Installers of audio, video and data systems need a 2U frame for 19-inch racks that holds five connector plates side by side, with a cable tray behind them. Today a tug on a cable reaches the solder joints. The frame must let each cable be tied down, so that the tray takes the tug. It is fitted, wired and removed with hand tools, and it comes out through the front of the rack.

It mates with:
- **Rack, EIA-310, 2U:** panel 482.6 x 88.1 mm, screw centres 465.1 x 76.2 mm, M6 or 10-32 screws, 450 mm clear between the posts. Front posts only.
- **Our plates:** 3.2 mm thick, 88 mm high, one every 86.36 mm. Each has four countersunk 4-40 screws on centres of 43.18 x 79.4 mm. Their fronts finish flush with the panel.

Use is indoors and dry. What shows beside the plates is black. The tray needs a flat place for a 24 x 10 mm label, and no edge may cut a tie.

We make 3,000 a year in a sheet-metal shop with light machining. There is no tooling budget beyond simple jigs.

| Need | Target or limit |
|---|---|
| 100 N plug push, anywhere on a plate | moves it 0.5 mm at most |
| 50 N of cables, spread over the tray | sag 2 mm at most, no set |
| 100 N pull on one tied cable, rearward or sideways | no set |
| Cables tied separately | at least 12, up to 12 mm thick, ties up to 7.6 mm wide |
| Total depth | 150 mm at most |
| Mass without plates | 1.2 kg at most |
| Resistance, any large metal part to the rack post face | 0.1 ohm at most |
| Cost to make | 30 euros at most |

---

## Two loads to keep apart

Plugs push on the plates, and cables pull on the tray. The second load should reach the posts without bending whatever the plates are screwed to.

The cables' 50 N acts at the middle of the tray, about 70 mm behind the posts. That makes 50 x 70.5 = 3,525 N·mm. Over the 82 mm from the panel's top edge to the lower rack screws, it pulls those two screws with about 43 N together, which is small. The harder cases are a plug pushed near the top or bottom of a plate, where one support takes nearly all of the 100 N, and a cable pulled sideways.

## An open front instead of a panel with windows

One folded sheet with five windows would save parts. But 1.5 mm sheet holds only 1.5 / 0.635 = 2.4 pitches of a 4-40 thread, so it would need twenty inserts, and a step of 3.2 mm to bring the plates flush.

I use two horizontal rails between two side ears. Each rail has ten threads in its face, which stands 3.2 mm behind the panel's front. Five plates of 86.36 mm set the rail length at 431.8 mm.

The tray could hang from the lower rail. Its load would then act 56 mm behind the rail's centre and twist it with 50 x 56 = 2,800 N·mm, and every tug would reach the bar that holds the plates. So the tray rests on the ears, which lead its load straight to the posts.

## Rails: a thin bar with 14 threads

The rail is a flat bar 25 mm deep and 5 mm high. When one rail takes a plug's whole push, I estimate that a bar 16 mm deep, with its ends free to turn, would give by about 1.4 mm, which is over the limit. The height leaves 1.08 mm of metal on each side of a 4-40 thread; 4 mm would leave 0.58 mm. Between the two rails, 74.4 mm stays open for sockets. From about 14 mm behind the plates, the tray's front lip takes 12 mm of that.

The mass limit decides the material. Two rails in aluminium 6061-T6 weigh about 290 g. Even at a depth of 16 mm, steel ones would weigh about 530 g and take the frame to 1.35 kg. The cost aim and the lack of tooling decide the form: stock bar, not a special profile with its own die.

If one rail takes 100 N at a plate hole near its middle, with its ends free to turn, the moment is 100 x 194.3 x 237.5 / 431.8 = 10,700 N·mm. The drilled section there has a second moment of about 4,200 mm⁴, so the stress is 10,700 x 14.6 / 4,200 = 37 MPa. The alloy yields at about 240 MPa.

The bar is sawn over length. Both ends are milled and the face is drilled and tapped in one set-up, because the rail's length sets the frame's width. The ends are tapped in a jig. Holes are drilled 9.5 mm and tapped 8.5 mm deep.

Two screws in each end keep the rail from turning. They stand 7.2 mm apart, which leaves 0.5 mm between their 6.7 mm washers. Each enters the rail by 7.9 - 1.5 - 0.4 = 6.0 mm. The ear's holes are 3.0 mm, so a screw can shift a rail by only 0.08 mm.

## Ears: one blank, bent both ways

Each ear is 1.5 mm galvanised steel. A front flange bends outward to the post, and a ledge bends inward under the tray. The wall between them is a gusset, 88.1 mm high at the rail and sloping to the height of the tray's lip at the rear. It is deep where the moment is largest, and its low rear end leaves the wiring open from the side.

The ledge cannot begin at the lower rail's seat, because its bend would pull on that flat. A relief 2 mm wide with a round end parts them, starting where the rail's end stops.

Using 2 mm sheet for ears and tray would add about 270 g and make 1.38 kg, over the limit. At 3,000 a year without dies, the blanks are turret-punched and then bent on a brake with one inside radius of 1.5 mm.

## Tray: slots that do not run together

The tray is a shallow channel of the same sheet, 424 x 110 mm, with lips 9.5 mm high at front and rear. Where two rows of slots cross the section, its second moment is about 540 mm⁴. The sag between the studs is 5 x 50 x 409³ / (384 x 210,000 x 540) = 0.4 mm. By the same sum, a flat sheet would sag about 7 mm even without slots.

A tie goes down one slot, up the next and round the cable. Slots 4.8 mm wide at a pitch of 25.4 mm leave 20.6 mm of floor for each cable, and a slot 31.75 mm long takes a wide tie lying along it. The rows hold 14, 15 and 14 slots and stand 19 mm apart. In line they would run into each other, so the middle row is set off by half a pitch. One obround tool punches all 43. The burrs are brushed off, since they would cut ties.

The floor's underside is 9 mm above the frame's foot, which gives the ties room. The outermost slots end about 10 mm short of the ledges.

## Holding the tray without loose screws underneath

Each ledge has two clinched 6-32 studs. The rail's depth puts the ledge's front end 30.2 mm behind the panel's front, and the front stud stands 7.3 mm behind that. The tray drops over them, and the nuts go on from above. The tray's holes are 5 mm for 3.5 mm studs and take up the scatter of the bends; the nut's 8.7 mm washer covers the hole at any offset. The studs end 3 mm below the top of the lips.

A nut tightened to 0.9 N·m clamps with about 0.9 / (0.2 x 0.0035) = 1,290 N. Even at a friction of 0.1, four nuts hold over 500 N against a cable's pull.

## Black paint and an earth path

Powder coat gives the black, but it insulates. I mask it where current must pass: the flange's back on the post, the rail ends and their washers, the stud threads, and the tray under its two rear nuts. The zinc beneath protects these patches. Toothed washers bite under the rail screws and the nuts, and also lock them. The studs are clinched before coating, into bare metal.

Screws, washers, studs, nuts and the label are bought.

## Putting it together

1. Clinch the studs into the ears, then mask and coat.
2. Lay both rails in a jig, with a gauge plate across each end. Screw on the left ear, then the right.
3. Bring the tray in from behind, above the studs, and lower it.
4. Square the frame and tighten the nuts.
5. Stick the label on the floor by the rear lip.

## Check against the brief

- **Rack fit: met.** The panel is 482.6 x 88.1 mm, with slots on 465.1 x 76.2 mm. Behind the flanges the frame is 441.2 mm wide over the screw heads, so it passes the 450 mm opening.
- **Plates: met.** Five fit, flush with the panel.
- **Plug push: not shown yet.** Without its holes, a rail has a second moment of 5 x 25³ / 12 = 6,510 mm⁴. If it takes the whole push at its middle, with its ends free to turn, it gives by 100 x 431.8³ / (48 x 69,000 x 6,510) = 0.37 mm. The holes add about 0.02 mm. A push at a plate's edge, 4.3 mm beyond its screws, loads the rail with 5% more and also tilts the plate, so that its edge moves 0.44 mm. The ears' own give is not in the sum, and about 0.06 mm is left for it. It must be worked out before release, and the whole frame then tested.
- **Cable weight: met.** Sag is 0.4 mm, at about 36 MPa.
- **Cable pull: to be tested.** Rearward, the clamped nuts hold it. Sideways, I estimate 205 MPa at the root of the ear's relief, the frame's weak spot, and this sheet grade has no guaranteed yield strength. The ears therefore need a galvanised grade that has one, such as S250GD with 250 MPa; the model still has DX51D.
- **Cables: met.** The middle row alone ties 14 side by side.
- **Black front and label: met.** The ears are coated black, and 17 mm of flat floor lies behind the slots for the label.
- **Edges that could cut a tie: to be tested** on brushed and coated slots.
- **Depth: met,** 127 mm.
- **Mass: met,** about 1.1 kg.
- **Earth: to be tested.** Painted posts need paint-piercing rack screws. There is no separate earth stud.
- **Cost: not costed.** Stock bar, standard punches and one sheet thickness serve it. The sixteen masks on each frame work against it. Sheet work, coating, rails, bought parts and assembly have to be priced against the 30 euros before the design is released.

design.py (build123d, millimetres) builds the pieces and their assembly, and ends with product, the parts list, where each made piece names the folder of its shop programs. Its other words: joins: how the copies of a body hold; order: each copy with the way it comes from, and how far; stands: false if it is held, hung or bolted down; mounted: what a wall, door or bench holds; carries: the load of its use; yearly: how many are made in a year; spec: the ratings, loads, sizes and flows of such a product; tools: tool points with their payload.

FILE: design.py
"""2U connector frame for a 19-inch rack, with a cable tray behind it."""
from math import radians, tan

from build123d import *


# Rack face: EIA-310 / IEC 60297, 19 inch, 2U, for M6 or 10-32 screws
WIDTH, HEIGHT, DEPTH = 482.6, 88.1, 127
RACK_PITCH_X, RACK_PITCH_Z = 465.1, 76.2
RACK_SLOT_L, RACK_SLOT_W = 10, 6.8
RACK_OPENING = 450  # between the posts

# Steel sheet of ears and tray
STEEL = "galvanised steel DX51D"  # its zinc keeps the earth patches from rusting
SHEET, BEND_R = 1.5, 1.5
BEND_OUT = BEND_R + SHEET

# Rails: flat bar that takes five connector plates, each on two holes of each rail
ALUMINIUM = "aluminium 6061-T6"
RAIL_L, RAIL_D, RAIL_H, RAIL_R = 431.8, 25, 5, 0.4
RAIL_FRONT = 3.2  # set back by a plate's thickness, so that the plates finish flush
RAIL_PITCH_Z = 79.4
PLATE_HOLES = 10
END_PITCH = 7.2  # between the two screws in each end of a rail
THREAD_D, THREAD_PITCH, TAP_DRILL = 2.845, 0.635, 2.25  # 4-40 UNC in face and ends
TAP_DEPTH, DRILL_DEPTH, DRILL_POINT = 8.5, 9.5, 118  # the tap's lead takes 2 and leaves 6.5 of full thread
MOUTH_D = 3.2  # chamfer at each thread

# Ears
SCREW_HOLE = 3  # a close fit, so that the screws place the rails
SEAT_RIM = 0.5  # left bare round a rail's end, so that no powder gets under it
LEDGE_Z, LEDGE_W = 7.5, 25.4  # its underside, and its reach from the wall
RELIEF_W = 2  # parts the ledge from the lower rail's seat

# Tray
TRAY_L, TRAY_D, TRAY_H = 424, 110, 9.5
TIE_SLOT_L, TIE_SLOT_W, TIE_PITCH, TIE_ROW_PITCH = 31.75, 4.8, 25.4, 19
TIE_ROWS = (14, 15, 14)
STUD_INSET = 11.5  # from the wall, and from the tray's rear
STUD_SETBACK = 7.3  # of the front studs, from the ledge's front end
STUD_HOLE = 5  # takes up the scatter of the bends and stays covered by the nut

# Bought label
LABEL_L, LABEL_W, LABEL_T, LABEL_R = 24, 10, 0.25, 0.5
LABEL_X, LABEL_Y = -9, 118.5

# Bought fasteners, all in inch sizes; the washers' twisted teeth are drawn pressed flat
SCREW_L, HEAD_D, HEAD_H, KEY_AF, KEY_DEPTH = 7.9, 4.6, 2.8, 2.4, 1.5  # ASME B18.3, 4-40 x 5/16
WASHER_D, WASHER_BORE, WASHER_T = 6.7, 3.1, 0.4  # ASME B18.21.1, No. 4 with internal teeth
STUD = "low-head self-clinching stud 6-32 UNC x 5/16, type TFH"
STUD_D, STUD_PITCH, STUD_L, STUD_PLAIN, STUD_HEAD_D, STUD_HEAD_H = 3.5, 0.794, 7.9, 2.3, 5.2, 0.6
COLLAR_D, COLLAR_H = 3.58, 1
NUT_AF, NUT_H, NUT_BLANK, NUT_CHAMFER = 7.9, 2.8, 9.1, 0.6  # keps nut 6-32
NUT_WASHER_D, NUT_WASHER_T = 8.7, 0.5  # its captive washer, with external teeth
TEETH, TOOTH_DEPTH, TOOTH_GAP = 8, 0.8, 0.7

# Places that follow from the sizes
WALL_X = RAIL_L / 2
RAIL_BACK = RAIL_FRONT + RAIL_D
RAIL_Y = RAIL_FRONT + RAIL_D / 2
RAIL_ZS = [(HEIGHT + way * RAIL_PITCH_Z) / 2 for way in (-1, 1)]
RACK_ZS = [(HEIGHT + way * RACK_PITCH_Z) / 2 for way in (-1, 1)]
PLATE_PITCH = RAIL_L / PLATE_HOLES
END_YS = (-END_PITCH / 2, END_PITCH / 2)
SCREWS = [(RAIL_Y + y, z) for z in RAIL_ZS for y in END_YS]
LEDGE_FRONT = RAIL_BACK + RELIEF_W
LEDGE_ROOT = LEDGE_Z + BEND_OUT
TRAY_Y, TRAY_Z = DEPTH - TRAY_D / 2, LEDGE_Z + SHEET
FLOOR_Z = TRAY_Z + SHEET
GUSSET_END_Z = TRAY_Z + TRAY_H
STUD_X = WALL_X - STUD_INSET
STUD_YS = (LEDGE_FRONT + STUD_SETBACK, DEPTH - STUD_INSET)
STUDS = [(side * STUD_X, y) for side in (-1, 1) for y in STUD_YS]
EAR_STUDS = [(-STUD_INSET, y, LEDGE_Z) for y in STUD_YS]
POST_LAP = (WIDTH - RACK_OPENING) / 2
TIE_YS = (-TIE_ROW_PITCH, 0, TIE_ROW_PITCH)
UP = (Align.CENTER, Align.CENTER, Align.MIN)
DOWN = (Align.CENTER, Align.CENTER, Align.MAX)

# Earth path: rails and tray > toothed washers, screws and studs > ears > rack posts, over patches masked from the powder.
# Each patch in its piece's coordinates (the left ear's are mirrored): name, shape, middle, size along x, y and z
EAR_PATCHES = [
    ("rack post", "rect", ((WIDTH - POST_LAP) / 2 - WALL_X, SHEET, HEIGHT / 2), (POST_LAP, 0, HEIGHT)),
    *[("rail end", "rect", (0, RAIL_Y, z), (0, RAIL_D + 2 * SEAT_RIM, RAIL_H + 2 * SEAT_RIM)) for z in RAIL_ZS],
    *[("rail washers", "obround", (SHEET, RAIL_Y, z), (0, END_PITCH + WASHER_D, WASHER_D)) for z in RAIL_ZS],
    *[("stud", "cap", (x, y, z + (SHEET + STUD_L) / 2), (STUD_D, STUD_D, STUD_L - SHEET)) for x, y, z in EAR_STUDS],
]
TRAY_PATCHES = [("rear nut", "round", (side * STUD_X, STUD_YS[1] - TRAY_Y, SHEET), (NUT_WASHER_D, NUT_WASHER_D, 0)) for side in (-1, 1)]


def bent_section(*corners):
    """A section through the sheet, bent at each corner of its middle line."""
    with BuildSketch() as section:
        with BuildLine():
            FilletPolyline(*corners, radius=BEND_R + SHEET / 2)
        trace(line_width=SHEET)
    return section.sketch


def tapped_hole():
    """A blind 4-40 hole with a chamfered mouth, from z = 0 down."""
    point = TAP_DRILL / 2 / tan(radians(DRILL_POINT / 2))
    with BuildPart() as hole:
        Cone(0, MOUTH_D / 2, MOUTH_D / 2, align=DOWN)
        Cylinder(THREAD_D / 2, TAP_DEPTH, align=DOWN)
        Cylinder(TAP_DRILL / 2, DRILL_DEPTH, align=DOWN)
        with Locations((0, 0, -DRILL_DEPTH)):
            Cone(0, TAP_DRILL / 2, point, align=DOWN)
    return hole.part


def toothed_ring(outer, bore, toothed):
    """A lock washer's outline; toothed is the diameter of the edge that has the teeth."""
    with BuildSketch() as ring:
        Circle(outer / 2)
        Circle(bore / 2, mode=Mode.SUBTRACT)
        with PolarLocations(toothed / 2, TEETH):
            Rectangle(2 * TOOTH_DEPTH, TOOTH_GAP, mode=Mode.SUBTRACT)
    return ring.sketch


def make_right_ear():
    """Origin: the lower front corner of the wall's inner face."""
    middle = SHEET / 2
    with BuildPart() as ear:
        # rack flange, and the strip of wall on which the rails seat
        with BuildSketch():
            add(bent_section((WIDTH / 2 - WALL_X, middle), (middle, middle), (middle, RAIL_BACK)))
        extrude(amount=HEIGHT)
        # gusset
        with BuildSketch(Plane.YZ):
            Polygon((RAIL_BACK, LEDGE_ROOT), (DEPTH, LEDGE_ROOT), (DEPTH, GUSSET_END_Z), (RAIL_BACK, HEIGHT), align=None)
        extrude(amount=SHEET)
        # ledge under the tray
        with BuildSketch(Plane.XZ.offset(-DEPTH)):
            add(bent_section((-LEDGE_W, LEDGE_Z + middle), (middle, LEDGE_Z + middle), (middle, GUSSET_END_Z)))
        extrude(amount=DEPTH - LEDGE_FRONT)
        # round end of the bend relief, and holes for the rail screws
        with BuildSketch(Plane.YZ):
            with Locations((RAIL_BACK + RELIEF_W / 2, LEDGE_ROOT)):
                Circle(RELIEF_W / 2)
            with Locations(*SCREWS):
                Circle(SCREW_HOLE / 2)
        extrude(amount=SHEET, mode=Mode.SUBTRACT)
        # rack slots, EIA-310
        with BuildSketch(Plane.XZ):
            with Locations(*[(RACK_PITCH_X / 2 - WALL_X, z) for z in RACK_ZS]):
                SlotOverall(RACK_SLOT_L, RACK_SLOT_W)
        extrude(amount=-SHEET, mode=Mode.SUBTRACT)
        # seats of the clinch studs
        with Locations(*EAR_STUDS):
            Hole(STUD_D / 2)
    return ear.part


def make_left_ear():
    """The right ear's blank, bent the other way."""
    return mirror(make_right_ear(), Plane.YZ)


def make_rail():
    """Origin: the middle of the bar."""
    hole = tapped_hole()
    with BuildPart() as rail:
        with BuildSketch(Plane.YZ):
            RectangleRounded(RAIL_D, RAIL_H, RAIL_R)
        extrude(amount=RAIL_L / 2, both=True)
        # threads for the connector plates
        with Locations(Plane.XZ.offset(RAIL_D / 2)):
            with GridLocations(PLATE_PITCH, 0, PLATE_HOLES, 1):
                add(hole, mode=Mode.SUBTRACT)
        # threads for the end screws
        with Locations(*[Location((side * RAIL_L / 2, y, 0), (0, side * 90, 0)) for side in (-1, 1) for y in END_YS]):
            add(hole, mode=Mode.SUBTRACT)
    return rail.part


def make_tray():
    """Origin: the middle of the underside."""
    lip, floor = (TRAY_D - SHEET) / 2, SHEET / 2
    with BuildPart() as tray:
        # floor, with a lip turned up at front and rear
        with BuildSketch(Plane.YZ):
            add(bent_section((-lip, TRAY_H), (-lip, floor), (lip, floor), (lip, TRAY_H)))
        extrude(amount=TRAY_L / 2, both=True)
        # staggered slots for cable ties, and holes for the studs
        with BuildSketch():
            for y, count in zip(TIE_YS, TIE_ROWS):
                with Locations((0, y)), GridLocations(TIE_PITCH, 0, count, 1):
                    SlotOverall(TIE_SLOT_L, TIE_SLOT_W, rotation=90)
            with Locations(*[(x, y - TRAY_Y) for x, y in STUDS]):
                Circle(STUD_HOLE / 2)
        extrude(amount=SHEET, mode=Mode.SUBTRACT)
    return tray.part


def make_label():
    """Self-adhesive film, left blank."""
    with BuildPart() as label:
        with BuildSketch():
            RectangleRounded(LABEL_L, LABEL_W, LABEL_R)
        extrude(amount=LABEL_T)
    return label.part


def make_rail_screw():
    with BuildPart() as screw:
        Cylinder(HEAD_D / 2, HEAD_H, align=UP)
        Cylinder(THREAD_D / 2, SCREW_L, align=DOWN)
        ends = screw.edges().group_by(Axis.Z)
        chamfer(ends[0] + ends[-1], THREAD_PITCH / 2)
        with BuildSketch(Plane.XY.offset(HEAD_H)):
            RegularPolygon(KEY_AF / 2, 6, major_radius=False)
        extrude(amount=-KEY_DEPTH, mode=Mode.SUBTRACT)
    return screw.part


def make_toothed_washer():
    """Its teeth lie under the rail screw's head: they lock the screw and bond the rail to the ear."""
    with BuildPart() as washer:
        extrude(toothed_ring(WASHER_D, WASHER_BORE, WASHER_BORE), WASHER_T)
    return washer.part


def make_stud():
    """Origin: the face of its head that the nut draws against the ledge's underside."""
    with BuildPart() as stud:
        Cylinder(STUD_HEAD_D / 2, STUD_HEAD_H, align=DOWN)
        Cylinder(COLLAR_D / 2, COLLAR_H, align=UP)
        Cylinder(STUD_D / 2, STUD_L, align=UP)
        chamfer(stud.edges().sort_by(Axis.Z)[-1], STUD_PITCH / 2)
    return stud.part


def make_nut():
    """Origin: under the hexagon, on its captive washer, which bites into the tray."""
    with BuildPart() as nut:
        Cylinder(NUT_BLANK / 2, NUT_H, align=UP)
        chamfer(nut.edges().filter_by(GeomType.CIRCLE), NUT_CHAMFER)
        with BuildSketch():
            RegularPolygon(NUT_AF / 2, 6, major_radius=False)
            Circle(STUD_D / 2, mode=Mode.SUBTRACT)
        extrude(amount=NUT_H, mode=Mode.INTERSECT)
        extrude(toothed_ring(NUT_WASHER_D, STUD_D, NUT_WASHER_D), -NUT_WASHER_T)
    return nut.part


if __name__ == "__main__":
    rail, screw, washer, stud, nut = make_rail(), make_rail_screw(), make_toothed_washer(), make_stud(), make_nut()
    seats = [Location((side * (WALL_X + SHEET), y, z), (0, side * 90, 0)) for side in (-1, 1) for y, z in SCREWS]
    assembly = Compound(children=[
        Location((-WALL_X, 0, 0)) * make_left_ear(),  # Left ear-1
        Location((WALL_X, 0, 0)) * make_right_ear(),  # Right ear-1
        *[Location((0, RAIL_Y, z)) * rail for z in RAIL_ZS],  # Rail
        Location((0, TRAY_Y, TRAY_Z)) * make_tray(),  # Tray-1
        Location((LABEL_X, LABEL_Y, FLOOR_Z)) * make_label(),  # Label-1
        *[seat * washer for seat in seats],  # Toothed washer
        *[seat * Location((0, 0, WASHER_T)) * screw for seat in seats],  # Rail screw
        *[Location((x, y, LEDGE_Z)) * stud for x, y in STUDS],  # Stud
        *[Location((x, y, FLOOR_Z + NUT_WASHER_T)) * nut for x, y in STUDS],  # Nut
    ])


def copies(name, first, last):
    return [f"{name}-{n}" for n in range(first, last + 1)]


COATED = {"material": STEEL, "finish": "#2a3338 paint"}  # black powder coat
product = {
    "name": "2U rack connector frame with cable tray",
    "yearly": 3000,
    "pieces": {
        "Left ear": {"folder": "left_ear", **COATED},
        "Right ear": {"folder": "right_ear", **COATED},
        "Tray": {"folder": "tray", **COATED},
        "Rail": {"folder": "rail", "material": ALUMINIUM, "finish": "aluminium"},
        "Label": {"bought": "self-adhesive polyester label 24 x 10, on a roll", "material": "PET", "finish": "#3c464c plastic", "grams": 0.1},
        "Rail screw": {"bought": "socket head cap screw 4-40 UNC x 5/16, ASME B18.3, black zinc plated",
                       "material": "steel", "finish": "blackened steel", "grams": 0.6,
                       "threads": [{"male": True, "d": THREAD_D, "pitch": THREAD_PITCH, "from": [0, 0, 0], "to": [0, 0, -SCREW_L]}]},
        "Toothed washer": {"bought": "internal-tooth lock washer No. 4, ASME B18.21.1, black zinc plated",
                           "material": "spring steel", "finish": "blackened steel", "grams": 0.1},
        "Stud": {"bought": STUD, "material": "steel", "finish": "zinc steel", "grams": 0.6,
                 "threads": [{"male": True, "d": STUD_D, "pitch": STUD_PITCH, "from": [0, 0, STUD_PLAIN], "to": [0, 0, STUD_L]}]},
        "Nut": {"bought": "keps nut 6-32 UNC with captive toothed washer", "material": "steel", "finish": "zinc steel", "grams": 1.1,
                "threads": [{"male": False, "d": STUD_D, "pitch": STUD_PITCH, "from": [0, 0, -NUT_WASHER_T], "to": [0, 0, NUT_H]}]},
    },
    "joins": [*[[stud, "Left ear-1", "press"] for stud in copies("Stud", 1, 2)],
              *[[stud, "Right ear-1", "press"] for stud in copies("Stud", 3, 4)],
              ["Label-1", "Tray-1", "glue"]],  # by its own adhesive backing
    "order": [
        # in the ears' own route: the studs are clinched into the bare sheet, and each side then gets its powder
        {"group": "left side", "steps": [{"put": ["Left ear-1"]}, {"put": copies("Stud", 1, 2), "from": [0, 0, -1], "travel": 10}]},
        {"group": "right side", "steps": [{"put": ["Right ear-1"]}, {"put": copies("Stud", 3, 4), "from": [0, 0, -1], "travel": 10}]},
        # on the bench: the rails lie in a jig, with a gauge plate across each end, until all screws are tight
        {"put": ["@left side"]},
        {"put": copies("Rail", 1, 2), "from": [1, 0, 0], "travel": 30},
        {"put": copies("Toothed washer", 1, 4), "from": [-1, 0, 0], "travel": 35},
        {"put": copies("Rail screw", 1, 4), "from": [-1, 0, 0], "travel": 35},
        {"put": ["@right side"], "from": [1, 0, 0], "travel": 30},
        {"put": copies("Toothed washer", 5, 8), "from": [1, 0, 0], "travel": 35},
        {"put": copies("Rail screw", 5, 8), "from": [1, 0, 0], "travel": 35},
        {"put": ["Tray-1"], "path": [[0, 0, 15], [0, 115, 0]]},
        {"put": copies("Nut", 1, 4), "from": [0, 0, 1], "travel": 20},
        {"put": ["Label-1"], "from": [0, 0, 1], "travel": 20},
    ],
    "stands": False,
    "mounted": ["Left ear-1", "Right ear-1"],  # by the installer's four rack screws
    "carries": [{"on": ["Tray-1"], "newtons": 50}],  # the cables' weight
    "spec": {
        "size": [WIDTH, DEPTH, HEIGHT],
        "grams": 1110,
        "mates": [["Left ear-1", "rack 19 2U"], ["Right ear-1", "rack 19 2U"]],
        "swap": {"pull": [0, -1, 0], "grip": "Rail-2", "tools": True},  # once the ties are cut and the rack screws are out
        # a plug pushed home: in use its plate shares the push between both rails, but one rail must bear it all without harm
        "loads": [{"on": "Rail-2", "newtons": 100, "way": [0, 1, 0], "at": [0, RAIL_FRONT, RAIL_ZS[1]]},
                  {"on": "Tray-1", "newtons": 100, "way": [0, 1, 0], "at": [0, TRAY_Y + TIE_SLOT_L / 2, FLOOR_Z]}],  # a pull on a tied cable
    },
}
